**Product**
An adult-size, battery-powered humanoid robot that performs martial arts.

**Who needs it and why**
- We are a start-up selling to show teams and robot-bout organisers. The first units must be in their hands this season.
- Their bouts will teach us what to change. A changed piece must be on the next robot within weeks.
- Volume: 50 a year.

**What it must do**
- Stand 1.73 m tall, with 43 driven axes, hands included, to play our motion library.
- Hold a crane stance on one leg.
- Land on one leg at twice its own weight.
- Fold the knee by at least 120°.
- Kick at belt height, 0.9 m, with a foot speed of 6 m/s.
- Carry 5 kg in each hand by a handle, also at arm's length.
- Run for 2 h on one charge, at an average of 450 W.

**Limits**
- Mass: 85 kg at most, with battery.
- Supply: below 75 V DC, the low-voltage limit, because trainers handle it.
- Use: indoors, on mats, 5 to 35 °C.
- No loose cables outside the limbs for an opponent to catch.

**Handling**
- Without power it hangs from the hall's gantry, which has two slings with M8 eye bolts.
- One person behind it can cut the power to every joint with one push. The computers stay on and keep their records.
- One person changes the battery between bouts, within 5 minutes.

**Must fit**
- Our depth camera: 90 x 25 x 25 mm, two M3 threads 45 mm apart in its back, looking forward from the face.
- A lit face for dark halls, which must not dazzle that camera.
- A 42 mm cloth club belt, tied round the waist.

---

**What one leg has to bear**

The mass budget is 75 kg, 10 under the limit: about 15 kg in each leg and 45 kg in the rest. Landing on one leg at twice the weight puts 2 x 75 x 9.81 = 1,470 N through one foot. With the force under the ankle, the worst knee lever comes with the shin leaning 39°, the ankle's limit: 383 x sin 39° = 241 mm. That asks 1,470 x 0.241 = 355 N m, so the knee gets a drive of 450 N m peak and 150 rated.

In the crane stance the standing hip holds up the body and the other leg. That moment depends on how far apart the hips are, so it shapes the pelvis.

**25 joints from four modules**

The 43 axes are 12 in the legs, 14 in the arms, one in the waist, two in the neck and 14 in the hands. Twenty-five of them are driven by rotary modules.

One module size would be simplest to make. But the bought motor and gear parts of the largest size weigh 1.85 kg, and 25 of them come to 46 kg. Four sizes bring that to 21 kg. The single size would therefore make a 100 kg robot.

| Size | Joints | Diameter x length, mm | Rated / peak, N m |
|---|---|---|---|
| A | hip pitch, knee | 108 x 72 | 150 / 450 |
| B | waist, hip roll and yaw | 92 x 60 | 75 / 220 |
| C | shoulder, elbow, ankle | 72 x 58 | 40 / 120 |
| D | neck, forearm roll | 50 x 46 | 10 / 30 |

Each has a frameless motor, a hollow compound planetary reducer of 52 to 57:1 and a crossed-roller output bearing. Size A needs 450 / 52 / 0.88 = 9.8 N m from its motor. Both ends of a module carry the same pilot, dowel and screw circle, so brackets are cut to one pattern per size. Housings, covers and shafts are turned. Motors, reducers and bearings are bought.

**Hips close together, knees free to rise**

With level hip pitch axes, the hip stays at one width whether the leg hangs or is raised. Set 135 mm from the middle for a free knee lift, the standing hip holds (45 x 0.135 + 15 x 0.27) x 9.81 = 99 N m, against 75 rated.

The axes are therefore canted 25° down and outward. A hanging leg has its hip joint 95 mm from the middle. Raised to level, it moves out to 135. The crane stance then needs (45 x 0.095 + 15 x 0.23) x 9.81 = 76 N m, about the rated torque, and a landing twice that, against 220 peak.

**A knee driven from mid-thigh**

A module on the knee axis would be direct, but it would hang 396 mm below the hip. At 188 mm it saves 1.85 x (0.396² - 0.188²) = 0.22 kg m² in every kick, less about 0.04 for the rods.

One rod would load the module's bearing and the knee with its whole pull. Two rods on opposite pins, 38 mm from the axis, give a pure couple. Each carries 450 / 0.076 = 5.9 kN at best leverage. At the ends of the -15 to 135° range, 15° from dead centre, that becomes 22.9 kN. The 16 x 10 mm lined bushes then see 143 MPa and the stubs about 300 MPa in bending. The stubs are cut from the solid of crank and shin in 7075. The rods are 42CrMo4. Beside their bushes 2 x 3.5 x 10 mm remain, which gives 327 MPa.

**Ankle motors in the calf**

Two size C modules at the ankle would add about 0.4 kg m² about the hip compared with two in the calf. In the calf, each turns a 35 mm crank with a ball-ended rod to the heel. Together they pitch the foot, and against each other they roll it. A rod carries 120 / 0.035 = 3.4 kN in mid-travel and up to 5.7 kN at the ends. Landing on the ball of the foot, 92 mm ahead, needs 1,470 x 0.092 = 135 N m of the 240 available.

**Five kilograms at arm's length**

The grip is 248 + 243 + 80 = 571 mm from the shoulder. The load makes 28 N m there, and an arm and hand of about 6.3 kg add 18. The sum of 46 N m is inside the 120 peak but above the 40 rated.

The wrist is a cross worked by two linear actuators on the forearm: 2 x 800 N x 24.5 mm = 39 N m peak. With the handle on the root segments, each finger bears 12 N at up to 32 mm, or 0.39 N m, against a servo rating of 0.45. A tendon bends the two outer segments, and an elastic cord straightens them.

**A torso built round the pack**

Seventeen cells reach 71.4 V when full. Eighteen would reach 75.6 and break the limit. At 61 V and 20 Ah the pack lasts 1,220 / 450 = 2.7 h.

The pack is 148 mm wide and slides in from the rear between side frames 152 mm apart. Two M5 screws hold it. Behind it a 6.35 mm plate of 7075 stands on four steel spacers from the side frames, as its guard. The computers sit outside those frames, behind the metal flanks. Two posts on the deck carry steel studs, which rise through openings on either side of the neck and take the M8 eye bolts, at 397 N each. The stop button on the back, 4 mm proud of the guard, opens the transistors that feed the drives and leaves the 12 V supply on. So does a radio stop, whose receiver is on the power board. The pelvis shells have upright sides behind the belt, so it lies flat.

In the head, a milled angle carries the camera and an LED bar. A hood from the camera to the visor keeps the light from the lenses.

**Leads that go through the joints**

Each limb has two PTFE supply cores and a CAN pair, run as short leads from plug to plug through the hollow modules. Leg cores are 4 mm², arm cores 1.5 mm². A module comes off without cutting a lead, but its plug is behind the parent link, so it must be unbolted first.

**Pieces that can change every month**

At 50 robots a year, with changes expected, no structural piece justifies a casting pattern. Frames and brackets are milled: mostly 7075 in the limbs and pelvis, mostly 6061 in the torso and head. This asks for flat faces, open pockets and corner radii that a cutter can reach. There are 41 different resin pieces, and each would need its own mould. They are printed, mostly with 2.4 mm walls, and all but the visor and its lit border are painted. The bulkhead, the pack's guard, the foot plates and the small trim plates are cut by laser. The soles and the neck sleeve are pressed rubber.

**Order of building**

The waist module goes on the pelvis plate first, then the hip hangers with their modules, the pelvis shells and the legs, whose forks are built aside. The torso frame follows, then deck, boards, flanks, arms and head. Torso shells, lifting studs, battery, its guard and the belt come last.

**Check against the brief**

- **Height:** met in the crane stance, 1,530 mm to the nod axis plus 200 to the crown. With both legs straight and upright it is about 6 mm more.
- **Axes:** met, 43.
- **Mass:** not shown yet. The 75 kg are a budget against the 85 allowed, so the pieces' masses have to be summed from the model. Each robot is to be weighed.
- **Crane stance:** to be tested. The centre of mass is estimated at 20 mm inside the sole's edge, and the hip works at its full rated torque. The larger shoulder modules alone raise its load to (46.8 x 0.095 + 15 x 0.23) x 9.81 = 77 N m against 75, so a lasting stance is missed and needs a stronger hip roll module. The test must show how long it can stand before the hip overheats.
- **Landing:** met on knee torque with the force under the ankle, 355 of 450 N m. Missed on the heel's edge, 67 mm behind the ankle: 1,470 x (0.241 + 0.067) = 453 N m. The landing motions must lean the shin less there. Impact and landing on the heel's edge are to be tested.
- **Knee fold:** met, 135° against 120.
- **Kick height:** met. With the hip at 112° the ankle is about 1.08 m up, and the belt 0.9.
- **Kick speed:** to be tested. The knee's 860°/s at 468 mm gives 7.0 m/s.
- **5 kg a hand:** the arm bears it for short holds. Missed as a lasting hold at full stretch, 46 against 40 N m. A lasting hold needs size B for shoulder pitch and roll, which adds 1.8 kg of motors and gears and loads the hip more. Whether its 92 mm fit between flank and shoulder roof is to be checked. The grip, a hook and not a pinch, is to be tested, because the tendon passes only 2.6 mm from the outer joints.
- **Run time:** met, 2.7 h of the 2 asked.
- **Use at 5 to 35 °C:** to be tested, with long bouts at 35 °C.
- **Changed pieces within weeks:** no frame or shell needs a mould. The soles and the neck sleeve do, so a changed one waits for its mould. Lead times are to be tested.
- **First units this season:** open until the makers of motors, reducers and bearings have given delivery dates.
- **Voltage:** met by the full pack, 71.4 V. Missed when joints brake on a full pack, because they feed current back and may lift it past 75 V. A brake resistor on the drive supply must keep it below that, also after a stop. Its size has to be worked out from the energy of a landing and of a stopped kick, and a bout on a full pack is to be tested.
- **Cables:** routed through joints and along brackets. Missed at the thumb, whose lead crosses in the open from the hand cover and needs a guard. Rubbing is to be tested over every range.
- **Gantry:** to be tested. A standard M8 eye, 36 mm wide, would not seat through the 24 mm openings, so the studs lift its seat 6 mm above the shell. They are screwed in once the shell is on, with strong thread locker, so that they stay when an eye is undone. The head is 166 mm wide above posts 132 mm apart. A 400 mm spreader bar, which isn't in the model yet, must come with the robot and hang 120 mm above the crown. It leads the slings 22° outward, 36 mm clear of the head at its widest and about 20 mm at the jaw, which raises the pull on each eye to 368 / cos 22° = 397 N. The head must face forward while the eyes are in.
- **Stop:** one button and the radio stop, each to be tested with every drive live. The radio stop is to be tested from every side, because pack and flanks screen its receiver. It also cuts the drives when its signal is lost, so a screened receiver would drop the robot in mid-bout.
- **Battery change:** six screws, two in the pack and four in its guard, to be timed.
- **Camera, lit face and belt:** met on size and place. Stray light and the view through the tinted visor are to be tested.

**Limits and open points**

- There are no brakes, so a stopped robot sinks and needs its gantry. It could come down on whoever pressed the button, because its raised arms reach 1,417 + 248 + 243 + 179 = 2,087 mm in a fall. The trainer therefore carries the radio stop's hand unit, and uses it from at least 3 m. Motor windings that short when the supply goes must also slow the sinking. This is missed: how the driver boards short them without a supply, and what current a fast joint then sends through them, has to be worked out. How far they slow it is to be tested.
- At the ends of the knee's range full torque puts 143 MPa on the rod bushes, over the usual 140 for moving lined bushes. The controller must cut the torque there. The stubs have no fillet at their roots yet and need one, and their fatigue life has to be worked out.
- With the foot pitched to -39°, the controller holds roll to about 4°, because a rod meets the ankle fork.
- At the ends of the ankle's pitch, full motor torque would overload the cranks. The controller halves it there, which still leaves about 150 N m for the 135 of a landing.
- A jump may draw 260 A for 0.3 s through a 125 A fuse, which needs proving, first on the fuse's melting curve.
- Falls have not been calculated. Cracked shells are treated as spares. A fall on the back could crush the pack, which stands out behind the shells, and start a fire. Its guard therefore stands 6 mm behind it and leads the blow into the side frames. A load of 10 kN spread over the plate bends it by about 4 mm. Sideways it is weaker: if the spacers' M4 shanks tear at 4.4 kN each, they tip at 4 x 4.4 x 3.5 / 27.5 = 2.2 kN, so the drop tests must include slanting falls. What a fall brings is not known and has to be worked out, and the guard must be proved by drop tests.

The model below still lacks the slowed sinking, the brake resistor, the larger shoulder modules, the stronger hip roll modules, the spreader bar, the stubs' fillets and the guard for the thumb's lead. Its release waits for these, and for the drop tests of the pack's guard.

design.py (build123d, millimetres) builds the pieces and their assembly, and ends with product, the parts list, where each made piece names the folder of its shop programs. Its other words: bodies: what moves as one, the first standing still; joins: how the copies of a body hold; joints: a tree, each at 0 in the pose drawn; loops: pins that close a linkage; couples: gears, screws, belts and cables; cables: drawn only; order: each copy with the way it comes from, and how far; show: about six seconds of the product at work; yearly: how many are made in a year; spec: the ratings, loads, sizes and flows of such a product; drives: what moves each axis; tools: tool points with their payload; balances: it walks, flies, swims or balances. Part 1 of 5:

FILE: design.py
"""Martial arts humanoid, 1.73 m, 43 axes, in a crane stance on its right leg.

Each link has its origin on its joint and is drawn as on the left side of the standing robot: x outward, y to the rear, z up.
"""

import math
from bisect import bisect
from collections import defaultdict
from functools import cache
from itertools import accumulate, pairwise
from typing import NamedTuple

from build123d import *


CUT, KEEP = Mode.SUBTRACT, Mode.INTERSECT
X, Y, Z = Vector(1, 0, 0), Vector(0, 1, 0), Vector(0, 0, 1)


def sin(degrees):
    return math.sin(math.radians(degrees))


def cos(degrees):
    return math.cos(math.radians(degrees))


def seat(at, out, across=None):
    """A place on a face: its z points out of the face, its y along across."""
    out = Vector(out).normalized()
    across = Vector(across) if across else Z if abs(out.Z) < 0.9 else Y
    return Location(Plane(Vector(at), across.cross(out), out))


# ---------------------------------------------------------------- Fits and screws
PRESS, RUN, BOND = 0.02, 0.03, 0.06  # on the diameter: interference, running play, glue line
SEAT, TIGHT, UNDER = 0.01, 0.04, 0.03  # interference of a ball bearing on its shaft (m5), and of hubs and bushes; reamed under size for an m6 pin of 10 mm
PRINTED_RUN, KNURL = 0.3, 0.08  # in a printed piece: running play, and the bite of a knurl
# Cap screws are grade 12.9 and the others 10.9; all that go into metal get medium thread locker, but for the six that come out at a battery change. Lifting studs and guard spacers get the strong kind.
PITCH = {2: 0.4, 2.5: 0.45, 3: 0.5, 4: 0.7, 5: 0.8, 6: 1.0, 8: 1.25}
CLEAR = {2: 2.4, 2.5: 2.9, 3: 3.4, 4: 4.5, 5: 5.5, 6: 6.6, 8: 9}
HEAD_ROOM = {2: 4.4, 2.5: 5.2, 3: 6.2, 4: 7.8, 5: 9.8, 6: 10.8}
LENGTHS = (5, 6, 8, 10, 12, 14, 16, 20, 25, 30, 35, 40, 45, 50, 55, 60, 65, 70, 75, 80)
CAP, BUTTON, SUNK = "ISO4762", "ISO7380", "ISO10642"
HEADS = {  # diameter, height, key
    CAP: {2: (3.8, 2, 1.5), 2.5: (4.5, 2.5, 2), 3: (5.5, 3, 2.5), 4: (7, 4, 3), 5: (8.5, 5, 4), 6: (10, 6, 5), 8: (13, 8, 6)},
    BUTTON: {2.5: (4.7, 1.4, 1.5), 3: (5.7, 1.65, 2), 4: (7.6, 2.2, 2.5), 5: (9.5, 2.75, 3), 6: (10.5, 3.3, 4), 8: (14, 4.4, 5)},
    SUNK: {3: (6.72, 1.86, 2), 4: (8.96, 2.48, 2.5), 5: (11.2, 3.1, 3), 6: (13.44, 3.72, 4)},
}
BEARINGS = {6801: (12, 21, 5, 14.9), 6802: (15, 24, 5, 17.9), 6803: (17, 26, 5, 19.9)}  # bore, outside, width, shoulder of the inner ring
KNEE_BUSH, ANKLE_BUSH = (25, 28, 16.5, 35, 1.5), (15, 17, 9, 23, 1)  # ISO 3547 flanged bushes: bore, outside, length, flange and its thickness
DOWEL, SPRING_PIN = 6, (10, 6.5, 65)  # they line up the halves of thigh and shin; the spring pins' bore and length
WALL, SEAM_WIDTH, SEAM_DEPTH, GAP = 2.4, 1.4, 0.8, 0.3  # shells: wall, engraved seams, joint between two shells


class Fixing(NamedTuple):
    """Screws that hold a shell on a frame: their seats on the frame, thread and the length that they clamp."""
    seats: list
    d: float
    grip: float


# ---------------------------------------------------------------- Joint modules
class Module(NamedTuple):
    """A joint module. Its output face is z = 0; the rear face, at -length, has the same pilot, dowel and screw circle."""
    name: str
    d: float
    length: float
    gear: float  # length of the reducer
    stator: float
    air: float  # diameter of the air gap
    flange: float
    race: tuple  # outside and width of the crossed-roller bearing
    circle: float
    screw: float
    screws: int
    pilot: float
    floor: float  # thickness of the cover, tapped through
    tie: float  # the screws that hold cover, housing and reducer together
    ties: int
    tie_circle: float
    tie_length: float
    bearing: int
    nose: tuple  # bore and outside of the reducer's input bearing, which carries the rotor shaft's other end
    board: str
    teeth: tuple  # sun, planets and fixed ring; the planets' second step and the output ring have so many fewer
    ends: float  # how far the windings stand out of the stator's iron
    rated: float
    peak: float
    grams: tuple  # stator, rotor, ring gear, carrier, sun, output bearing

    journal = property(lambda m: BEARINGS[m.bearing][0])
    dowel = property(lambda m: max(m.screw - 1, 2.5))
    angles = property(lambda m: [90 + (k + 0.5) * 360 / m.screws for k in range(m.screws)])
    floor_z = property(lambda m: m.floor - m.length)
    board_z = property(lambda m: m.floor_z + PAD_T)
    hub_z = property(lambda m: m.board_z + 5)
    rim_z = property(lambda m: m.hub_z + 4.5)
    web_z = property(lambda m: m.hub_z + 6)
    stack = property(lambda m: (m.web_z + 0.5, -m.gear - 0.5))
    iron = property(lambda m: (m.stack[0] + m.ends, m.stack[1] - m.ends))
    race_z = property(lambda m: -2 - m.race[1])
    well = property(lambda m: m.circle / 2 - m.screw * 1.2)
    tie_end = property(lambda m: -m.tie_length - m.tie - 0.9)
    rear = property(lambda m: Pos(0, 0, -m.length) * Rot(0, 180, 0))

    @property
    def ratio(self):
        sun, planet, ring, fewer = self.teeth
        return round((1 + ring / sun) / (1 - ring * (planet - fewer) / planet / (ring - fewer)), 1)

    def holes(self, z=0):
        return [Rot(0, 0, a) * Pos(self.circle / 2, 0, z) for a in self.angles]

    def tie_holes(self):
        return [self.rear * Rot(0, 0, (k + 0.5) * 360 / self.ties - 90) * Pos(self.tie_circle / 2, 0, 0) for k in range(self.ties)]

    def board_holes(self):
        return [Pos(0, 0, self.board_z) * at for at in DRIVERS[self.board].screws()]


class Driver(NamedTuple):
    """A round driver board. The harness plugs into a socket on its underside; the stator's three pins plug into its rim."""
    d: float
    hole: float
    spread: float  # radius of its two screws
    turn: float
    screw: float
    pin_r: float
    pin: float  # plated holes for the stator's pins
    socket: tuple  # width, length, distance from the axis, height with its plug
    pole: float  # plated holes for the socket's supply poles
    core: float
    amps: float

    def screws(self):
        return [Rot(0, 0, self.turn) * Pos(s * self.spread, 0, 0) for s in (1, -1)]

    def pins(self):
        return [Rot(0, 0, a) * Pos(self.pin_r, 0, 0) for a in PHASE_ANGLES]

    def poles(self):
        w, length, r, _ = self.socket
        return {"VBUS": (w / 4, -r - length / 5), "GND": (-w / 4, -r - length / 5), "CANH": (w / 5, length / 4 - r), "CANL": (-w / 5, length / 4 - r)}


# At peak torque the motors work at 55 to 62 kPa of shear in the air gap. The gears' modules are 0.8, 0.6, 0.5 and 0.3.
A = Module("A", 108, 72, 24, 88, 70, 78, (102, 12), 62, 6, 8, 24, 9, 4, 8, 98, 50, 6803, (15, 24), "Leg", (24, 39, 102, 6), 3, 150, 450, (350, 260, 385, 550, 9, 300))
B = Module("B", 92, 60, 20, 76, 60, 68, (88, 10), 54, 6, 6, 24, 9, 4, 6, 83, 40, 6803, (15, 24), "Leg", (33, 42, 117, 5), 3, 75, 220, (180, 145, 210, 360, 9, 185))
C = Module("C", 72, 58, 19, 58, 45, 54, (68, 8), 42, 4, 6, 20, 6.5, 3, 6, 64, 40, 6802, (12, 21), "Arm", (36, 36, 108, 4), 2.5, 40, 120, (120, 105, 155, 165, 8, 80))
D = Module("D", 50, 46, 14, 36, 26, 34, (44, 5), 25, 3, 4, 14, 5.5, 3, 3, 42, 35, 6801, (10, 19), "Neck", (51, 27, 105, 2), 2, 10, 30, (38, 30, 80, 42, 6, 23))
MODULES = (A, B, C, D)
LEG_CORE, ARM_CORE = 3, 1.9  # PTFE cores of 4 and 1.5 mm2
DRIVERS = {"Leg": Driver(72, 18, 31, 10, 2.5, 32.8, 2, (11, 12, 28, 9.2), 2, LEG_CORE, 22),
           "Arm": Driver(56, 16, 24, 10, 2.5, 25.3, 1.5, (8, 9, 21.5, 6.7), 1, ARM_CORE, 9),
           "Neck": Driver(35, 13, 14, 0, 2, 15.55, 0.7, (6, 7.5, 12.5, 5.7), 0.7, 0.9, 2.5)}
BOARD_T, PAD_T, SPIGOT, PILOT_H, CABLE_SLOT, NOSE_T = 1.6, 0.5, 1.5, 2, 7, 5
WELL_FLOOR, LIP = 1.5, 0.6  # under the driver, where the harness turns off to its plug; lips of its grommet
PHASE_ANGLES, GEAR_EFFICIENCY, OPTICAL_TRACK = (35, 90, 145), 0.88, 3.7  # the rotor's code track lies this far outside the driver's bore


class Cap(NamedTuple):
    """A joint cap: its screws lie in a ring groove."""
    d: float
    thick: float
    floor: float
    circle: float
    groove: float
    screw: float
    angles: list
    edge: float = 0.4  # chamfer on its back

    def holes(self, z=0):
        return [Rot(0, 0, a) * Pos(self.circle / 2, 0, z) for a in self.angles]


ARM_CAP = Cap(58, 5, 2, C.circle, 9, C.screw, C.angles)
HIP_CAP = Cap(80, 7, 3, B.circle, 12, B.screw, B.angles)
KNEE_CAP = Cap(62, 4, 2, 46, 8, 3, range(30, 360, 60))
ANKLE_CAP = Cap(55, 7, 4, 36, 8, 3, range(45, 360, 90), 2)  # the short rod passes close behind it


class Bracket(NamedTuple):
    """A milled angle between two modules: an ear on one, about x, and a round foot on the other, about z."""
    place: Location
    hinge: Module
    stem: Module
    inner: float  # x of the ear's inner face
    thick: float
    ear_r: float
    top: float  # from the hinge axis down to the foot's top
    web: float
    drop: float  # from the hinge axis down to the foot's face
    foot_r: float
    y: float = 0
    x: float = 0

    own_ear = property(lambda b: seat((b.inner, 0, 0), X, (0, -b.y, b.top)))
    own_foot = property(lambda b: seat((b.x, b.y, -b.drop), Z, -X))
    ear = property(lambda b: b.place * b.own_ear)
    foot = property(lambda b: b.place * b.own_foot)
    grip = property(lambda b: b.drop - b.top)
    clamp = property(lambda b: b.grip if b.grip < 50 else 24)  # in a long foot the screws lie in counterbores


class Ball(NamedTuple):
    """The ball of a rod end, with a flared stand-off to the face that it is screwed on."""
    d: float
    screw: float
    neck: float
    foot: float
    inner: float  # from its centre to that face
    outer: float  # and to the screw's head


def frame(x_dir, z_dir, at=(0, 0, 0)):
    return Location(Plane(Vector(at), x_dir, z_dir))


# ---------------------------------------------------------------- Skeleton
HIP, CANT = Vector(97, -5, 962), 25  # the hip pitch output; its axis slopes down and outward
HIP_AXIS, HIP_UP = Vector(cos(CANT), 0, -sin(CANT)), Vector(sin(CANT), 0, cos(CANT))
HIP_OUT, HIP_DROP = 42, 95
HIP_ROLL = HIP_AXIS * HIP_OUT - HIP_UP * HIP_DROP - Y * HIP.Y
THIGH, SHIN, ANKLE = 396, 383, 85
SHOULDER, UPPER_ARM, ELBOW_AHEAD, FOREARM = Vector(204, 0, 1417), 248, 10, 243
NECK = Vector(0, 5, 1530)

RANGES = {
    "waist": (-251, 71), "neck pitch": (-30, 30), "neck yaw": (-70, 70),
    "shoulder pitch": (-170, 160), "shoulder roll": (-140, 22), "shoulder yaw": (-150, 150), "elbow": (-131, 15),
    "forearm roll": (-150, 150), "wrist pitch": (-25, 25), "wrist roll": (-35, 65),
    "hip pitch": (-190, 130), "hip roll": (-118, 62), "hip yaw": (-81, 206), "knee": (-15, 135),
    "ankle pitch": (-39, 39), "ankle roll": (-15, 15),
    "finger": (0, 90), "thumb swing": (0, 90), "thumb": (-70, 0), "thumb tip": (0, 90)}
AFTER, RAISED = {"shoulder roll": "shoulder pitch", "hip roll": "hip pitch"}, -90  # a limb crosses in front of the body only when it is raised forward

# The crane stance. The right leg leans in under the body, and its ankle lays the sole flat on the floor.
PELVIS_TURN, TOE_OUT = 14, 24
BALANCE = 2  # the standing ankle rolls this much further, which brings the centre of mass 20 mm inside the sole's edge
LEAN = math.degrees(math.acos((HIP.Z + HIP_ROLL.Z - ANKLE) / (THIGH + SHIN)))
POSE = {
    "waist": -PELVIS_TURN, "shoulder roll": -128, "shoulder yaw": 68, "elbow": -12, "forearm roll": -66, "wrist pitch": 3, "wrist roll": 22, "finger": 4, "thumb swing": 70, "thumb tip": 4,
    "left hip pitch": -113, "left hip roll": 12, "left hip yaw": -22, "left knee": 121, "left ankle pitch": 35, "left ankle roll": 13,
    "right hip roll": LEAN, "right hip yaw": TOE_OUT,
    "right ankle pitch": -math.degrees(math.atan(math.tan(math.radians(LEAN)) * sin(TOE_OUT))),
    "right ankle roll": math.degrees(math.asin(sin(LEAN) * cos(TOE_OUT))) + BALANCE}

# ---------------------------------------------------------------- Pelvis
HANGER_T, HANGER_W, HANGER_TOP, HANGER_FLANGE, HANGER_END = 12, 76, 1058, 10, 84
HIP_REAR = seat(HIP - HIP_AXIS * A.length, -HIP_AXIS, HIP_UP)
HANGER_SCREWS = [(66, HIP.Y - 27), (76, HIP.Y), (66, HIP.Y + 27)]
PELVIS_PLATE_T = 8
WAIST_REAR = seat((0, 0, HANGER_TOP + PELVIS_PLATE_T), -Z, Y)
WAIST_Z = HANGER_TOP + PELVIS_PLATE_T + B.length
PELVIS = [(858, -44, 44, -52, 50, 2.8), (900, -74, 74, -72, 70, 2.8), (960, -104, 104, -84, 82, 2.8), (1020, -115, 115, -84, 82, 2.8), (1084, -115, 115, -84, 82, 2.8)]
PELVIS_SIDE = 15  # the shells end this far behind the hip outputs
PELVIS_FIX = {s: Fixing([seat((x, HIP.Y + s * HANGER_W / 2, HANGER_TOP - 6), Y * s) for x in (-55, 55)], 4, 4) for s in (-1, 1)}
BELT_Z, BELT_W, BELT_T = 1032, 42, 4
BELT_TAILS = [  # x, y, z and twist of each tail, from the knot down
    [(-18, -95, 1064, 5), (-50, -101, 1042, 25), (-84, -104, 990, 55), (-113, -102, 910, 22), (-140, -96, 829, -2), (-171, -92, 744, -10)],
    [(10, -96, 1058, -10), (48, -114, 1040, -50), (73, -160, 1003, -78), (95, -192, 936, -55), (116, -202, 843, -36), (129, -204, 771, -28)]]
KNOT_TOP = (0, -89, 1082)
BELT_KNOT = [(-2, 1041, 45, 12, 34, 34), (-17, 1058, 32, 22, 46, 30), (13, 1053, -10, 29, 50, 38)]  # x, z, tilt, stands out, height, width of each wrap

# ---------------------------------------------------------------- Torso
FLOOR_T, FLOOR_Y = 12, (-55, 88)
FLOOR_TOP = WAIST_Z + FLOOR_T
WAIST_OUT = seat((0, 0, WAIST_Z), Z, Y)
SHOULDER_BRACKET = Bracket(frame(Y, X), C, C, 29, 8, 28, 54, 8, 62, 30)
FRAME_X, FRAME_T, FRAME_Y = SHOULDER.X - SHOULDER_BRACKET.drop - C.length, 8, 55
SHOULDER_REAR = seat((FRAME_X, 0, SHOULDER.Z), -X)
FLOOR_SCREWS, DECK_SCREWS, DECK_TOP, DECK_T = (-40, 0, 40), (-43, 43), 1432, 8
BULKHEAD_T, BULKHEAD_SCREWS = 3.04, (1165, 1385)
POWER_BOARD, POWER_Z, POWER_SCREWS, POWER_LIFT = (120, 110), 1245, [(x, z) for x in (-55, 55) for z in (-50, 50)], 15
POWER_SOCKETS = {"pack": (0, -5, 16), "leg": (10, -30, 16), "arm": (30, 33, 11), "neck": (-12, 20, 11), "stop": (16, 22, 6),
                 "motion computer": (36, 12, 7), "vision computer": (-36, 12, 11)}  # x, z and height; they face the battery bay
COMPUTER, COMPUTER_Z, COMPUTER_SCREWS = (96, 104, 34), 1262, [(y, z) for y in (-44, 44) for z in (-46, 46)]
BATTERY, BATTERY_REAR, BATTERY_SCREWS = (148, 132, 230), 104, (-50, 50)
KEEPERS, KEEPER_D, PLUG_Y, PACK_PLUGS = [(x, -16) for x in (-62, 62)], 12.7, -50, (0, 10)
LIFTING_POSTS, LIFTING_POST = [(x, 24) for x in (-66, 66)], (15.875, 43)  # for the gantry's M8 eye bolts: diameter and height
LIFTING_STUD, GUARD_SPACER = (8, 13, 25, 12), (4, 7, 55, 7)  # hexagon spacers: thread, flats, length and shank
PACK_GUARD, PACK_GUARD_T, PACK_GUARD_SCREWS = (-87, 87, 1140, 1368, 7), 6.35, (1165, 1350)
PACK_GUARD_SEATS = [seat((s * (FRAME_X - FRAME_T / 2), FRAME_Y, z), Y) for s in (1, -1) for z in PACK_GUARD_SCREWS]
SPEAKER_Z, IMU_X, IMU_Z = 1352, 58, 1340
SIDE_Y, SIDE_BEVEL, SIDE_SLIT = 62, (11, 16), (34, 1136, 1240)  # the slit's y, and from z to z
SIDE = [(1088, 80, 101), (1105, 86, 113), (1150, 102, 133), (1200, 112, 144), (1300, 117, 152), (1368, 117, 151)]  # z, inner x, outer x
SIDE_POCKETS = [(1128, 1362, 117), (1160, 1362, 130), (1205, 1362, 140), (1262, 1362, 145)]  # from z, to z, floor x
SIDE_POSTS, POST_X = [(0, 1340), (0, 1184)], (145, 130)
# Armour sections: z, half width, half width of the front facet, front, rear, half depth of the flank
CHEST = [(1300, 139, 76, 114, 100, 56), (1345, 139, 68, 115, 101, 56), (1385, 134, 58, 108, 99, 54), (1415, 129, 52, 94, 92, 50), (1445, 126, 50, 72, 78, 44), (1472, 124, 50, 48, 66, 28), (1500, 122, 50, 24, 56, 12)]
CHEST_BEVEL = [(1270, 138, 76, 106, 100, 56), (1283, 138, 76, 106, 100, 56), CHEST[0]]
RIBS = [(1176, 134, 70, 107, 100, 56), (1283, 138, 76, 106, 100, 56), (1312, 139, 76, 106, 100, 56)]
BELLY = [(1088, 101, 50, 76, 78, 54), (1120, 116, 50, 87, 93, 54), (1150, 127, 50, 94, 99, 54), (1200, 131, 50, 98, 100, 54), (1270, 135, 50, 98, 100, 54)]
ROOF = [(150, 1458), (85, 1488), (0, 1497)]
CHEST_EDGE = [(150, 1320), (88, 1275), (64, 1275), (60, 1283), (0, 1283)]
RIB_EDGE = [(150, 1182), (124, 1184), (88, 1228), (73, 1227), (20, 1183), (0, 1183)]
COLLAR = [(80, 1510), (76, 1460), (40, 1412), (0, 1412)]
PORTS, PORT_D, PORT_Y = [(0, 1388), (-30, 1349), (30, 1349)], 30, (-103, -111, -111)
BADGE, BADGE_Y, BADGE_T = [(70, 1280, 5), (-70, 1280, 5), (0, 1220, 8)], -102, 1.9
BADGE_SCREWS = [(-53, 1274), (53, 1274), (0, 1232)]
SHELL_SCREWS = {"chest": [(124, 1325), (123, 1358)], "ribs": [(123, 1280), (121, 1234)], "belly": [(113, 1168), (105, 1138)]}
STOP_BUTTON = seat((-50, 98, 1398), Y)


def torso_fix(shell, s):
    """Screws of a torso shell, in the front (s = -1) or rear rim of the silver sides."""
    return Fixing([seat((k * x, s * SIDE_Y, z), Y * s) for x, z in SHELL_SCREWS[shell] for k in (1, -1)], 4, 3)


# ---------------------------------------------------------------- Neck and head
NECK_LINK = Bracket(frame(X, -Z), D, D, 23, 7, 18, 29, 7, 36, 18)
NECK_REAR, POST_T, POST_W = seat(NECK - X * 23, -X), 7, 36
POST_SCREWS = [(-23 - POST_T / 2, NECK.Y + y) for y in (-11, 11)]
SLEEVE, SLEEVE_RIB = [(DECK_TOP, 56), (1462, 49), (1495, 45), (1535, 42)], 6  # z, radius
HEAD_FOOT = NECK_LINK.drop + D.length
HEAD_OUT, HEAD_BASE_T, HEAD_WALL_Y, HEAD_REAR_Y, CAMERA_Z, LAMP_Z = seat((0, 0, HEAD_FOOT), Z, Y), 7, -48, 55, 68, 122
CAMERA, CAMERA_SCREWS, HEAD_DUCT_Y = (90, 25, 25), (-22.5, 22.5), -32
HEAD = [(-32, -23, 23, 46, 84, 2.4), (-16, -38, 38, -6, 92, 2.4), (8, -55, 55, -50, 99, 2.4), (36, -65, 65, -68, 103, 2.4), (80, -75, 75, -84, 107, 2.4), (120, -83, 83, -92, 107, 2.4), (200, -83, 83, -92, 107, 2.4)]
HEAD_DOME, HEAD_SPLIT = 78, 8
LIGHT = [(21, -24), (48, 5), (60, 36), (71, 82), (65, 109), (30, 118), (0, 121)]
VISOR = [(15, -24), (17, -19), (41, 10), (52, 39), (62, 80), (58, 101), (24, 91), (4, 110), (-58, 101), (-62, 80), (-52, 39), (-41, 10), (-17, -19), (-15, -24)]
FACE_FIX = Fixing([seat((x, HEAD_WALL_Y, 162), -Y) for x in (-22, 22)], 2.5, 21.5)
NAPE_FIX = Fixing([seat((x, HEAD_REAR_Y, HEAD_FOOT + HEAD_BASE_T / 2), Y) for x in (-18, 18)], 3, 4)

# ---------------------------------------------------------------- Arm
ARM_YOKE = Bracket(frame(-Y, Z), C, C, 29, 8, 28, 41, 10, 90, 28)
ELBOW = Vector(0, -ELBOW_AHEAD, -UPPER_ARM)
ARM_FRAME = Bracket(frame(-X, -Z, ELBOW), C, C, 29, 8, 28, 41, 10, UPPER_ARM - ARM_YOKE.drop - C.length, 28, ELBOW_AHEAD)
ELBOW_BRACKET = Bracket(Location(), C, D, 29, 8, 28, 41, 8, 49, 20, ELBOW_AHEAD)
SHOULDER_SHELL = [(-44, -44, 44, -42, 42, 4.5), (4, -44, 45, -42, 42, 4.5), (34, -38, 47, -42, 43, 4.5), (64, -37, 47, -42, 43, 4)]
SHOULDER_FIX = Fixing([seat((ARM_YOKE.foot_r, -9, -46), X)], 4, 17)
ARM_SHELL = [(66, -39, 43, -41, 41, 2.4), (95, -41, 43, -42, 42, 2.4), (145, -40, 41, -40.5, 40.5, 2.2), (168, -38, 39, -38, 38, 2.2)]
ARM_FIX = {s: Fixing([seat((0, s * ARM_YOKE.foot_r, -78), Y * s)], 4, 12) for s in (-1, 1)}
STUD_D, STUD_T = 22, 4
ELBOW_SLEEVE = (-152, -194, 62)  # from z, to z, diameter
ELBOW_SHELL = [(-4, -42, 42, -52, 30, 3), (35, -43, 43, -54, 33, 3), (66, -41, 41, -52, 32, 2.8)]
ELBOW_FIX = Fixing([seat((x, ELBOW_AHEAD + ELBOW_BRACKET.foot_r, -45), Y) for x in (3, 22)], 3, 4)
FOREARM_OUT = seat((0, 0, -ELBOW_BRACKET.drop - D.length), -Z, X)
SPINE_X, SPINE_T, SPINE_FOOT = (-18, 16), 11, 5
FOREARM_SHELL = [(68, -39, 39, -40, 40, 2.5), (120, -35, 35, -37, 37, 2.6), (178, -31, 30, -33, 33, 2.8), (222, -26, 22, -28, 28, 2.8)]
FOREARM_FIX = {s: Fixing([seat((SPINE_X[s > 0], 0, z), X * s) for z in (-128, -168)], 3, 4) for s in (-1, 1)}
PATCH, PATCH_X = (-112, -138, 30), 31  # the silver plate on the forearm: from z, to z, width; its floor
ACTUATOR, ACTUATOR_X, ACTUATOR_TOP, ACTUATOR_LUGS = (20, 18, 62), -8, -114, [(0, -110), (7, -180)]
WRIST_LINK, WRIST_BALL, RAM_BLOCK, SMALL_BALL = 40, (-14, 24.5, -4), 9, Ball(9, 4, 5.6, 8, 4.5, 4.5)
WRIST_PIN, WRIST_CHEEK, WRIST_LUG, CROSS_DUCT_Y = 5, (7, 12), (15, 20), 5.7

# ---------------------------------------------------------------- Hand
PALM_X, PALM_Z, PALM_W = (-8, 18), (-24, -83), 78
KNUCKLE, FINGER_Y = Vector(8, 0, -92), (-29.25, -9.75, 9.75, 29.25)
FINGER, FINGER_W, FINGER_T, TONGUE, FINGER_PIN = (32, 27, 28), 17.5, 16, 8, 3
FLEXOR_X, RETURN_X, RETURN_Y, TENDON, RETURN_CORD = -2.6, 4.5, 2.2, 0.6, 1  # how far the tendon and the elastic cord pass from the outer joints; their diameters
TIP_POCKET = (-13, -17.5)
SERVO, SERVO_NOSE, SERVO_SCREW, HORN = (20, 11, 26), 7, 18, (8, 1, 14)  # the horn's arms: width, thickness and reach
THUMB_AT, THUMB_OUT, THUMB_LENGTH, THUMB_LEAD = Vector(8, -48, -32), 22, 54, -40
HAND_FIX = Fixing([seat((PALM_X[1], y, z), X) for y, z in ((-31, -50), (31, -50))], 3, 3)
HAND_COVER = [(20, -30, 30, 6, 24, 3), (40, -38, 38, 2, 30, 3), (68, -39, 39, 2, 30, 3), (90, -37, 37, 6, 25, 3)]

# ---------------------------------------------------------------- Thigh
HIP_BRACKET = Bracket(frame(Y, HIP_AXIS, HIP_ROLL), B, A, 30, 14, 35, HIP_OUT - 12, 12, HIP_OUT, 39, HIP_DROP, HIP.Y)
THIGH_YOKE = Bracket(frame(-Y, Z), B, B, 30, 14, 35, 52, 8, 60, 35)
HIP_SHELL = [(-52, -53, 53, -52, 52, 4.5), (4, -53, 53, -52, 52, 4.5), (30, -54, 55, -54, 55, 4.2), (58, -56, 61, -58, 58, 3.6)]
HIP_FIX = Fixing([seat((x, -44, -50), -Y) for x in (-25, 25)], 4, 4)
HIP_COVER, HIP_COVER_FIX = (51, 28), Fixing([HIP_BRACKET.own_ear * Rot(0, 0, a) * Pos(B.circle / 2, 0, HIP_BRACKET.thick) for a in (30, 150)], 4, 4)  # radius and depth
YOKE_RIB = (19.5, 33)  # the thigh yoke's ribs: how far they stand from its middle, and their tops under the roll axis
HUB_OUT, HUB_T, HUB_X, HUB_Y = seat((0, 0, -THIGH_YOKE.drop - B.length), -Z, Y), 13, 44.5, 36
HUB_SCREWS, HUB_DOWELS = (-19, -8, 8, 19), (-30, 30)
HUB_Z = HUB_OUT.position.Z - HUB_T / 2
KNEE_MOTOR = Vector(0, 0, -188)
KNEE_REAR, KNEE_ROD = seat(KNEE_MOTOR + X * HUB_X, X, Y), THIGH + KNEE_MOTOR.Z
# Two rods on opposite pins drive the knee with a pure couple, so neither module nor bushes take their pull.
# At 450 N m each has 5.9 kN in mid-range, 11.8 kN with the leg straight and 22.9 kN at the ends of the range, 15 degrees from dead centre.
LEVER_ANGLE = 30
LEVER = Vector(0, -sin(LEVER_ANGLE), cos(LEVER_ANGLE)) * 38  # the front rod's pin on crank and shin, with the leg straight
CRANK_X, CHEEK_T, CRANK_T, KNEE_PIN = A.length - HUB_X, 7, 9, 16
ROD_T, ROD_W, ROD_EYE, ROD_FACE = 10, 13, 12.5, CRANK_X + CRANK_T + 0.3
STUB_LENGTH, STUB_CAP = ROD_T + 0.6, (20, 1.3, 10, 3)  # the rods' stubs; their caps: diameter, thickness, spigot and its length
KNEE_OUT = seat(X * -CRANK_X, -X, X.cross(LEVER))
FORK = [(190, -56, 56, -65, 68, 3.5), (204, -56, 56, -65, 67.5, 3.5), (240, -48, 50, -54, 71, 3.5), (290, -39, 41, -37, 79, 3.5), (335, -33, 34, -22, 79, 4), (365, -31, 31, -23, 69, 4.5), (395, -31, 31, -26, 53, 5), (436, -31, 31, -26, 53, 5)]
FORK_SLIT, FORK_FACE, FORK_PLATE = 8, 27, 8
ARCH_Z = -148  # above it the inner half is a plate
KNEE_SEAT = CRANK_X - 0.1 - KNEE_BUSH[4]
CORE_SCREWS, CORE_DOWELS = [(-29, -368), (-28, -411)], [(-34, -390), (-62, -325)]
GUARD_Y, GUARD_D, GUARD_Z = -30, 12.7, (-255, -335)
RING_Z, RING_T = (-186, -202), 3.6
THIGH_SHELL = [(60, -57, 62, -59, 59, 2.8), (90, -62, 66, -66, 66, 3), (140, -62, 66, -70, 71, 3.4), (185.5, -60, 62, -69, 72, 3.5)]
THIGH_FIX = {s: Fixing([seat((s * (HUB_X + FORK_PLATE), y, z), X * s) for y, z in spots], 4, 3) for s, spots in ((1, ((-13, -140), (32, -150))), (-1, ((-35, -142), (35, -142))))}

# ---------------------------------------------------------------- Shin and foot
KNEE_R, PLATE_X, PLATE_T = 43, CRANK_X + CHEEK_T, 7
BOSS_LIFT, BOSS_T, BOSS_SCREWS = STUB_LENGTH + 0.2, 3.5, [Rot(0, 0, a) * Pos(KNEE_CAP.circle / 2, 0, 0) for a in (60, 120)]
ANKLE_MOTORS = {1: Vector(0, 0, -104), -1: Vector(0, -22, -179)}  # by the side of their cranks
ANKLE_CRANK, ANKLE_BALL_X, HEEL_BALL = 35, 38, Vector(20, 41, -2)
ANKLE_CRANK_X, ANKLE_CRANK_T, ANKLE_BALLS = C.length - PLATE_X, 5, {"Crank": Ball(16, 8, 10.6, 17, 7.5, 5), "Heel": Ball(16, 8, 11, 17, 9, 7.5)}
ROD_END_OUT, ANKLE_ROD_D = 22, 11.112
BRIDGE_SCREWS, BRIDGE_DOWEL, SHIN_GROOVE = [(-28, -59), (2, -58)], (-13, -58.5), Vector(0, -15, -70)
PRONG_TOP, PRONG_X, PRONG_W, PRONG_HEAD, PRONG_SCREW = Vector(0, -24, -229), (13, 28.5), 22, (40, 10, 12), 12
PRONG = frame(X, PRONG_TOP + Z * SHIN, -Z * SHIN)
PRONG_LENGTH = (PRONG_TOP + Z * SHIN).length
PRONG_HOLES = [(PRONG * Pos(0, y, PRONG_LENGTH)).position for y in (-PRONG_SCREW, PRONG_SCREW)]
CALF = [(24, -30, 30, -34, 53, 4), (62, -49, 49, -54, 56, 4.4), (100, -53, 53, -58, 60, 4.6), (140, -54, 54, -56, 64, 4.2), (175, -53, 53, -52, 65, 4), (212, -50, 50, -44, 63, 4), (258, -30, 30, -20, 58, 3)]
CALF_EDGE, CALF_SPLIT = [(-80, -258), (-49, -258, 4), (-49, -214, 8), (10, -212, 8), (70, -162), (70, -158), (25, -67, 8), (-43, -67, 12), (-46, -24, 3), (-80, -24)], -8
CALF_FIX = Fixing([seat((s * (PLATE_X + PLATE_T), y, z), X * s) for s in (1, -1) for y, z in ((-32, -84), (-34, -139))], 3, 3)
CALF_REAR_FIX = Fixing([seat((s * (PLATE_X + PLATE_T), y, z), X * s) for s, y, z in ((1, -1, -122), (-1, 1, -74), (1, -1, -146))], 3, 3)
PRONG_GRIP = 10  # under the heads of the screws through the prongs
GUARD_FIX = Fixing([PRONG * seat((x, -PRONG_HEAD[0] / 2, PRONG_LENGTH - 8.5), -Y) for x in (-7, 7)], 3, 3)
CROSS_R, CROSS_Y, ROLL_PIN, BLOCK_Y = 22, 20, (10, 60), (-30, 50)
SOLE_T, FOOT_PLATE_T = 12, 12.7
BLOCK_Z, BLOCK_SCREWS = SOLE_T + FOOT_PLATE_T - ANKLE, [(x, y) for x in (-18, 18) for y in (-22, 36)]
SHOE = [(-65, -35, 35, -136, -16, 3.2, -76), (-30, -38, 38, -140, -12, 3.2, -76), (42, -39, 39, -142, -10, 3.2, -76), (80, -43, 43, -120, -32, 3, -76), (120, -46, 46, -108, -44, 3, -76), (170, -44, 44, -102, -50, 3.4, -76)]


# ================================================================ Sketches
def xy(z):
    return Plane.XY.offset(z)


def yz(x):
    return Plane.YZ.offset(x)


def xz(y):
    """Extrudes toward the front."""
    return Plane.XZ.offset(-y)


def closed(runs):
    """A face from runs of one point (a corner), two (a chamfer) or three (an arc), joined by lines."""
    edges = []
    for run, after in zip(runs, runs[1:] + runs[:1]):
        if len(run) > 1:
            edges.append(Edge.make_three_point_arc(*run) if len(run) == 3 else Edge.make_line(*run))
        if (after[0] - run[-1]).length > 1e-6:
            edges.append(Edge.make_line(run[-1], after[0]))
    face = Face(Wire(edges))
    return face if face.normal_at().Z > 0 else -face


def outline(*corners):
    """A polygon of corners (u, v) or (u, v, radius); a negative radius is a chamfer."""
    runs, points = [], [Vector(c[0], c[1]) for c in corners]
    for k, (corner, p) in enumerate(zip(corners, points)):
        r = corner[2] if len(corner) > 2 else 0
        a, b = (points[k - 1] - p).normalized(), (points[(k + 1) % len(points)] - p).normalized()
        half = a.get_angle(b) / 2
        reach = r * cos(half) / sin(half) if r > 0 else -r
        crest = [p + (a + b).normalized() * (r / sin(half) - r)] if r > 0 else []
        runs.append([p + a * reach, *crest, p + b * reach] if r else [p])
    return closed(runs)


def tangent(a, b):
    """Direction of the outward normal of the tangent from circle a to circle b, both (u, v, radius)."""
    return math.degrees(math.atan2(b[1] - a[1], b[0] - a[0]) - math.acos((a[2] - b[2]) / math.dist(a[:2], b[:2])))


def wrap(*circles):
    """The outline of a belt laid anticlockwise round circles (u, v, radius); a negative radius is a hollow."""
    runs = []
    for k, (u, v, r) in enumerate(circles):
        start, end = tangent(circles[k - 1], circles[k]), tangent(circles[k], circles[(k + 1) % len(circles)])
        turn = (end - start) % 360 if r > 0 else -((start - end) % 360)
        runs.append([Vector(u + r * cos(start + turn * t), v + r * sin(start + turn * t)) for t in ((0, 0.5, 1) if r else (0,))])
    return closed(runs)


def hull(*circles):
    """The convex outline round circles (u, v, radius)."""
    outer = [max(circles, key=lambda c: c[0] * cos(a + 0.5) + c[1] * sin(a + 0.5) + c[2]) for a in range(360)]
    return wrap(*[c for k, c in enumerate(outer) if c != outer[k - 1]])


def disc(r, u=0, v=0):
    return Face(Wire.make_circle(r, Plane((u, v, 0))))


def panel(u0, u1, v0, v1, r=0):
    return outline((u0, v0, r), (u1, v0, r), (u1, v1, r), (u0, v1, r))


def both(half):
    """Points for the left half of an outline, with their mirror images."""
    return [*[p for p in half if p[0]], *[(-p[0], *p[1:]) for p in half[::-1] if p[0] or p[1] != half[-2][1]]]


def flipped(points):
    return [(-p[0], *p[1:]) for p in points]


def stroke(points, width=SEAM_WIDTH):
    """A strip along a line of points."""
    points = [Vector(*p) for p in points]
    normals = [Z.cross(b - a).normalized() for a, b in pairwise(points)]
    mitres = [(a + b) * (width / 2 / (1 + a.dot(b))) for a, b in zip(normals[:1] + normals, normals + normals[-1:])]
    return closed([[p + m] for p, m in zip(points, mitres)] + [[p - m] for p, m in zip(points, mitres)][::-1])


def profile(*corners):
    """The half section (radius, z) of a turned piece."""
    return Plane.XZ * outline(*corners)


def tube(bore, outside, z0, z1, edge=0):
    return profile((bore / 2, z0, -edge), (outside / 2, z0, -edge), (outside / 2, z1, -edge), (bore / 2, z1, -edge))


def prism(face, length):
    return Solid.extrude(face, face.normal_at() * length)


def rod(d, z0, z1):
    return Solid.make_cylinder(d / 2, z1 - z0, xy(z0))


# ================================================================ Holes
def bore(seats, d, z0, z1):
    """Cuts a round hole at each seat, between two heights above it."""
    add([s * rod(d, z0, z1) for s in seats], mode=CUT)


def tapped(seats, d, depth, through=False):
    """Cuts threads under each seat; a blind one has its core drilled two pitches deeper."""
    core, end = (d - PITCH[d]) / 2, -depth - 2 * PITCH[d]
    runout = [(0, -depth)] if through else [(core, -depth), (core, end), (0, end - 0.6 * core)]
    hole = Solid.revolve(profile((0, 0), (d / 2, 0), (d / 2, -depth), *runout), 360, Axis.Z)
    add([s * hole for s in seats], mode=CUT)


def screw_holes(seats, d, grip, head=0, sunk=False):
    """Cuts clearance holes up from each seat through grip, with a counterbore of that height above, or a countersink."""
    r, cone = CLEAR[d] / 2, HEADS[SUNK][d][0] / 2 if sunk else 0
    top = [(r, grip - cone + r), (cone, grip), (0, grip)] if sunk else [(r, grip), (0, grip)]
    if head:
        top = [(r, grip), (HEAD_ROOM[d] / 2, grip), (HEAD_ROOM[d] / 2, grip + head), (0, grip + head)]
    hole = Solid.revolve(profile((0, 0), (r, 0), *top), 360, Axis.Z)
    add([s * hole for s in seats], mode=CUT)


def dowel_holes(seats, depth, tight=False):
    """Cuts reamed holes up from each seat: a dowel is pressed in one piece and slides in the other."""
    bore(seats, DOWEL - PRESS if tight else DOWEL + PRESS, 0, depth)


def module_face(size, at, grip, head=0, sunk=False):
    """Cuts what a link needs to sit on a module: pilot bore, dowel hole and screw circle."""
    bore([at], size.pilot, 0, grip + head)
    bore([at * Pos(0, size.circle / 2, 0)], size.dowel + 0.1, 0, grip + head if grip + head < 15 else 5)
    screw_holes([at * h for h in size.holes()], size.screw, grip, head, sunk)


# ================================================================ Sculpted bodies
DOWN, UP, AHEAD = Plane((0, 0, 0), -Z, -Y), Plane((0, 0, 0), Z, -Y), Plane((0, 0, 0), -Y, Z)


def section(x, y0, y1, z0, z1, n, mid):
    """The outline across X at x: y0 to y1 wide at height mid, z0 to z1 high. n: 2 an ellipse, 3 full, 6 nearly square."""
    y, half, edges = (y0 + y1) / 2, (y1 - y0) / 2, []
    for high in (z1 - mid, z0 - mid):
        fine = [(y + half * math.copysign(abs(cos(t)) ** (2 / n), cos(t)), mid + high * (sin(t) ** (2 / n) if 0 < t < 180 else 0)) for t in range(181)]
        run = [0, *accumulate(math.dist(a, b) for a, b in pairwise(fine))]
        spots = [(bisect(run, s := run[-1] * k / 12) - 1, s) for k in range(1, 12)]
        inner = [[a + (b - a) * (s - run[i]) / (run[i + 1] - run[i]) for a, b in zip(fine[i], fine[i + 1])] for i, s in spots]
        ways = [Z * math.copysign(run[-1] / 12, way * high) for way in (1, -1)]
        edges.append(Edge.make_spline([Vector(x, *p) for p in (fine[0], *inner, fine[-1])], ways, parameters=list(range(13)), scale=False))
    return Wire(edges)


def rounded(row, depth, how):
    """Rows that close an end over depth: as a "dome", or as a barrel about "y" or "z"."""
    x, y0, y1, z0, z1, n, mid = row
    y, rows = (y0 + y1) / 2, []
    for f in (0.12, 0.2, 0.3, 0.4, 0.5, 0.6, 0.7, 0.8, 0.87, 0.93, 0.97, 0.99, 1):
        fy, fz = {"dome": (f, f), "y": (1, f), "z": (f, 1)}[how]
        rows.append((x + depth * (1 - math.sqrt(1 - f * f)), y + (y0 - y) * fy, y + (y1 - y) * fy, mid + (z0 - mid) * fz, mid + (z1 - mid) * fz, n, mid))
    return rows


def even(rows):
    """Rows at even steps, on curves that pass through the given ones and never overshoot them."""
    steps = [math.hypot(b[0] - a[0], max(abs(v - u) for u, v in zip(a[1:5], b[1:5]))) for a, b in pairwise(rows)]
    rates = [[(v - u) / h for u, v in zip(a, b)] for (a, b), h in zip(pairwise(rows), steps)]
    slopes = [rates[0], *([2 * p * q / (p + q) if p * q > 0 else 0 for p, q in zip(a, b)] for a, b in pairwise(rates)), rates[-1]]
    out, count = [], max(round(sum(steps) / 14), 2 * len(rows) if len(rows) < 10 else 16)
    for i in range(count):
        s, k = i * sum(steps) / (count - 1), 0
        while k < len(steps) - 1 and s > steps[k]:
            s, k = s - steps[k], k + 1
        t, h = s / steps[k], steps[k]
        out.append([(1 + 2 * t) * (1 - t) ** 2 * a + t * (1 - t) ** 2 * h * p + t * t * (3 - 2 * t) * b + t * t * (t - 1) * h * q
                    for a, b, p, q in zip(rows[k], rows[k + 1], slopes[k], slopes[k + 1])])
    return out


def across(rows, k, i):
    """How much wider than a wall its cut is, where column i of the rows slopes at row k."""
    a, b = rows[max(k - 1, 0)], rows[min(k + 1, len(rows) - 1)]
    return math.hypot(1, (b[i] - a[i]) / (b[0] - a[0]))


def body(rows, wall=0, start=None, end=None, at=DOWN):
    """A smooth solid along X of the plane at, through rows (x, y0, y1, z0, z1, n, mid); mid may be left off.
    start and end, (depth, how), close that end. With wall: the room inside, which runs past an open end."""
    rows = [(r[0], *(r[i] + wall * across(rows, k, i) * (1 if i % 2 else -1) for i in range(1, 5)), r[5], r[6] if len(r) > 6 else (r[3] + r[4]) / 2) for k, r in enumerate(rows)]
    for way, how in ((1, start), (-1, end)):
        first, *rest = rows[::way]
        first = (first[0] + way * (wall if how else -0.3 * max(wall, 0)), *first[1:])
        rows = ((rounded(first, way * (how[0] - wall), how[1]) if how else [first]) + rest)[::way]
    return Solid.make_loft([at * section(*r) for r in even(rows)])


def armour(rows, wall=0, ruled=False):
    """A torso body of six crowned facets, through rows (z, half width, half front, front, rear, half flank)."""
    wires = []
    for k, (z, w, c, front, rear, flank) in enumerate(rows):
        w, front, rear = (v - wall * f * across(rows, k, i) for v, i, f in ((w, 1, 1.25), (front, 3, 1), (rear, 4, 1)))
        flank, arcs = flank - wall * 0.6 * across(rows, k, 5), []
        for s, deep in ((-1, front), (1, rear)):
            edge, side = Vector(s * c, s * (deep - 3)), Vector(s * w, s * flank)
            crown, other = (edge + side) / 2 + Vector(s * 2.5, s * 4), lambda p: Vector(-p.X, p.Y)
            arcs += [[side, crown, edge], [edge, Vector(0, s * deep), other(edge)], [other(edge), other(crown), other(side)]]
        wires.append(xy(z) * closed(arcs).outer_wire())
    return Solid.make_loft(wires, ruled)


def engrave(strips, length, floor):
    """Cuts seams: strips swept over length, down to the body floor."""
    add([groove for strip in strips for groove in prism(strip, length).cut(floor).solids()], mode=CUT)


def emboss(patches, length, crest):
    """Raises ribs and pads: patches swept over length, up to the body crest."""
    add([rib for patch in patches for rib in (prism(patch, length) & crest).solids()])


def hollow(room, *fixings, pads=()):
    """Hollows a shell by room, and leaves a boss with a counterbored hole for each screw."""
    bosses = [s * rod(HEAD_ROOM[f.d] + 4, 0, 70) for f in fixings for s in f.seats]
    add(room.cut(*bosses, *pads) if bosses or pads else room, mode=CUT)
    for f in fixings:
        screw_holes(f.seats, f.d, f.grip, 70)


def mirrored(shape):
    """The piece for the right side."""
    with BuildPart() as piece:
        add(shape)
        mirror(about=Plane.YZ, mode=Mode.REPLACE)
    return piece.part


# ================================================================ Standard parts
@cache
def make_screw(standard, d, length):
    head, high, key = HEADS[standard][d]
    top = {CAP: [(d / 2, 0), (head / 2, 0), (head / 2, high, -0.1 * high), (0, high)],
           BUTTON: [(d / 2, 0), (head / 2, 0), (head / 2, 0.3 * high), (0.37 * head, 0.75 * high), (0.6 * key, high), (0, high)],
           SUNK: [(d / 2, -high), (head / 2, 0), (0, 0)]}[standard]
    with BuildPart() as screw:
        revolve(profile((0, -length), (d / 2, -length, -0.12 * d), *top), Axis.Z)
        with BuildSketch(xy(top[-1][1])):
            RegularPolygon(key / 2, 6, major_radius=False)
        extrude(amount=-0.55 * high, mode=CUT)
    return screw.part


def make_tapping_screw():
    with BuildPart() as screw:
        revolve(profile((0, -6.5), (0.3, -6.5), (1.1, -4.74), (1.1, 0), (2.1, 0), (2.1, 1.06), (1.4, 1.83), (0, 1.83)), Axis.Z)
    return screw.part


def make_nut(d, flats, high):
    with BuildPart() as nut:
        with BuildSketch():
            RegularPolygon(flats / 2, 6, major_radius=False)
            Circle(d / 2, mode=CUT)
        extrude(amount=high)
    return nut.part


def make_spring_pin():
    d, hole, length = SPRING_PIN
    with BuildPart() as pin:
        revolve(tube(hole, d + TIGHT, -length / 2, length / 2, 0.6), Axis.Z)
        extrude(xy(-length / 2) * panel(0, d, -0.3, 0.3), length, mode=CUT)
    return pin.part


def make_dowel(d, length):
    with BuildPart() as dowel:
        revolve(profile((0, 0), (d / 2, 0, -0.1 * d), (d / 2, length, -0.1 * d), (0, length)), Axis.Z)
    return dowel.part


def make_ring(inside, outside, z0, z1, edge=0):
    """A plain ring: bush, spacer, encoder ring."""
    with BuildPart() as ring:
        revolve(tube(inside, outside, z0, z1, edge), Axis.Z)
    return ring.part


def make_flanged_bush(inside, outside, length, flange, thick):
    """Its flange stands on z = 0."""
    r = (outside + TIGHT) / 2
    with BuildPart() as bush:
        revolve(profile((inside / 2, thick - length, -0.2), (r, thick - length, -0.5), (r, 0), (flange / 2, 0), (flange / 2, thick), (inside / 2, thick, -0.5)), Axis.Z)
    return bush.part

def make_bearing_ring(number, outer):
    inside, outside, width, shoulder = BEARINGS[number]
    return make_ring(shoulder + 0.3, outside, 0, width, 0.3) if outer else make_ring(inside, shoulder, 0, width, 0.3)


# ================================================================ Joint module
def make_housing(m):
    """Carries the stator, the reducer on its mouth and the rotor's rear bearing in its web; the reducer's sprung input bearing keeps that on its shoulder."""
    race, r = (BEARINGS[m.bearing][1] - PRESS) / 2, m.stator / 2
    with BuildPart() as housing:
        revolve(profile(
            (race - 1.5, m.hub_z), (race + 2, m.hub_z, -0.4), (race + 2, m.rim_z - SPIGOT), (r - RUN / 2, m.rim_z - SPIGOT, -0.4), (r - RUN / 2, m.rim_z),
            (m.d / 2, m.rim_z, -0.4), (m.d / 2, -m.gear, -0.4), (r, -m.gear, -0.5), (r, m.stack[0]), (r - 1.5, m.stack[0]), (r - 1.5, m.web_z),
            (race, m.web_z, -0.4), (race, m.hub_z + 1), (race - 1.5, m.hub_z + 1)), Axis.Z)
        bore(m.tie_holes(), CLEAR[m.tie], -m.length, 0)
        bore(DRIVERS[m.board].pins(), round(DRIVERS[m.board].pin * 1.2 + 0.9, 1), m.hub_z, m.stack[0])
    return housing.part


def plug_window(m):
    w, length, r, _ = DRIVERS[m.board].socket
    return panel(-w / 2 - 0.6, w / 2 + 0.6, -r - length / 2 - 0.6, max(length / 2 + 0.6 - r, 1.5 - m.well), 1.65)


def make_cover(m):
    """Closes the module's rear, carries the driver and takes the parent link's screws. The harness is plugged in through its window, which that link then shuts."""
    r, hole = m.stator / 2, (m.journal - 3) / 2
    with BuildPart() as cover:
        revolve(profile(
            (hole, -m.length - PILOT_H, -0.5), ((m.pilot - RUN) / 2, -m.length - PILOT_H, -0.5), ((m.pilot - RUN) / 2, -m.length), (m.d / 2, -m.length, -0.4),
            (m.d / 2, m.rim_z, -0.4), (r, m.rim_z, -0.4), (r, m.floor_z), (m.well, m.floor_z), (m.well, WELL_FLOOR - m.length), (hole, WELL_FLOOR - m.length)), Axis.Z)
        extrude(xy(-m.length) * plug_window(m), m.floor, mode=CUT)
        tapped([m.rear * h for h in m.holes()], m.screw, m.floor, through=True)
        bore([m.rear * Pos(0, m.circle / 2, 0)], m.dowel - PRESS, -m.floor, 0)
        tapped([h * Pos(0, 0, -PAD_T) for h in m.board_holes()], DRIVERS[m.board].screw, m.floor, through=True)
        bore(m.tie_holes(), CLEAR[m.tie], -m.length, 0)
        bore(m.tie_holes(), HEADS[CAP][m.tie][0] + 0.4, -m.tie - 0.3, 0)
    return cover.part


def make_grommet(hole):
    """Keeps the harness off the bore of a module's cover; that cover's outer end is z = 0."""
    r, wall = hole / 2, PILOT_H + WELL_FLOOR
    with BuildPart() as grommet:
        revolve(profile((r - 1, -LIP, 0.4), (r + 1, -LIP), (r + 1, 0), (r, 0), (r, wall), (r + 1, wall), (r + 1, wall + LIP), (r - 1, wall + LIP, 0.4)), Axis.Z)
    return grommet.part


def make_shaft(m):
    """Hollow rotor shaft: encoder disc, rear bearing, collar, rotor, sun and input bearing, from the rear."""
    r, hole, nose, shoulder = (m.journal + SEAT) / 2, (m.journal - 5) / 2, (m.nose[0] + SEAT) / 2, -flange_t(m)
    with BuildPart() as shaft:
        revolve(profile(
            (hole, m.hub_z - 2.4), (r, m.hub_z - 2.4, -0.4), (r, m.web_z), (r + 1.2, m.web_z), (r + 1.2, m.iron[0]), (r, m.iron[0]),
            (r, -m.gear - 1), (r - 0.5, -m.gear - 1), (r - 0.5, shoulder), (nose, shoulder), (nose, shoulder + NOSE_T, -0.3), (hole, shoulder + NOSE_T)), Axis.Z)
    return shaft.part


def make_stator(m):
    """Frameless stator: potted stack with its end windings, and a connection ring whose three pins reach through the housing's web."""
    (z0, z1), r, air, board = m.stack, (m.stator - BOND) / 2, m.air / 2 + 0.25, DRIVERS[m.board]
    ring = [(air, z0 + 2), (board.pin_r - 2, z0 + 2), (board.pin_r - 2, z0)] if board.pin_r - 2 < air else [(air, z0)]
    with BuildPart() as stator:
        revolve(profile(*ring, (r, z0, -0.4), (r, z1 - 1.5), (r - 2.2, z1 - 1.5), (r - 2.2, z1, -0.6), (air, z1, -0.6)), Axis.Z)
        add([at * rod(board.pin - 0.2, m.board_z + 0.1, z0) for at in board.pins()])
    return stator.part


def make_rotor(m):
    """Magnet rotor on a webbed hub."""
    (z0, z1), r, hub = m.iron, m.air / 2 - 0.25, (m.journal - TIGHT) / 2
    web = [(r - 5, z1), (r - 5, z0 + 4), (hub + 3, z0 + 4), (hub + 3, z1)] if r - hub > 10 else []
    with BuildPart() as rotor:
        revolve(profile((hub, z0, -0.4), (r, z0), (r, z1), *web, (hub, z1)), Axis.Z)
    return rotor.part


def flange_t(m):
    return m.floor + 1


def make_ring_gear(m):
    r, spigot = m.stator / 2 - 2, (m.stator - RUN) / 2
    with BuildPart() as case:
        revolve(profile(
            (r, -m.gear - SPIGOT), (spigot, -m.gear - SPIGOT, -0.4), (spigot, -m.gear), (m.d / 2, -m.gear), (m.d / 2, -1, -0.8),
            (m.race[0] / 2, -1), (m.race[0] / 2, m.race_z), (r, m.race_z)), Axis.Z)
        bore(m.tie_holes(), m.tie, m.tie_end, m.gear - m.length)
    return case.part


def make_carrier(m):
    """The reducer's output: flange with pilot and dowel, stepped planets, and the wire tube that turns the output encoder."""
    wire, sun, ring = (m.journal - 7.5) / 2, m.journal / 2 + 2.3, m.stator / 2 - 2.3
    with BuildPart() as carrier:
        revolve(profile(
            (wire, m.board_z + 0.2), (wire + 0.75, m.board_z + 0.2), (wire + 0.75, -flange_t(m)), ((m.flange - RUN) / 2, -flange_t(m)), ((m.flange - RUN) / 2, 0, -0.4),
            ((m.pilot - RUN) / 2, 0), ((m.pilot - RUN) / 2, PILOT_H, -0.5), (wire + 1.5, PILOT_H), (wire, -1)), Axis.Z)
        planets = PolarLocations((sun + ring) / 2, 3).locations
        add([at * rod(0.8 * (ring - sun), -m.gear, -flange_t(m)) for at in planets])
        add([at * rod(ring - sun, -m.gear, m.race_z - 0.3) for at in planets])
        revolve(tube(2 * wire + 1.5, m.nose[1] + RUN, -flange_t(m), NOSE_T + 0.3 - flange_t(m)), Axis.Z, mode=CUT)
        add(Pos(0, m.circle / 2, 0) * rod(m.dowel, 0, 3))
        bore(m.holes(), m.screw, -m.floor - 0.5, 0)
    return carrier.part


def make_sun(m):
    return make_ring(m.journal - 1 - TIGHT, m.journal + 4, -m.gear - 1, 7 - m.gear, 0.3)


def make_output_bearing(m):
    return make_ring(m.flange, m.race[0], m.race_z, -2)


def make_input_bearing(m):
    return make_ring(*m.nose, -flange_t(m), NOSE_T - flange_t(m), 0.3)


def make_output_seal(m):
    return make_ring(m.flange, m.race[0], -2, -1.1)


def make_rotor_encoder(m):
    """It is read by light, so that the output's magnet is the only one near the driver."""
    return make_ring(m.journal + SEAT + BOND, DRIVERS[m.board].hole + 2 * OPTICAL_TRACK + 4, m.hub_z - 1, m.hub_z - 0.3)


def make_output_encoder(m):
    return make_ring(m.journal - 6 + BOND, m.journal - 1, m.board_z + 0.2, m.board_z + 2.2)
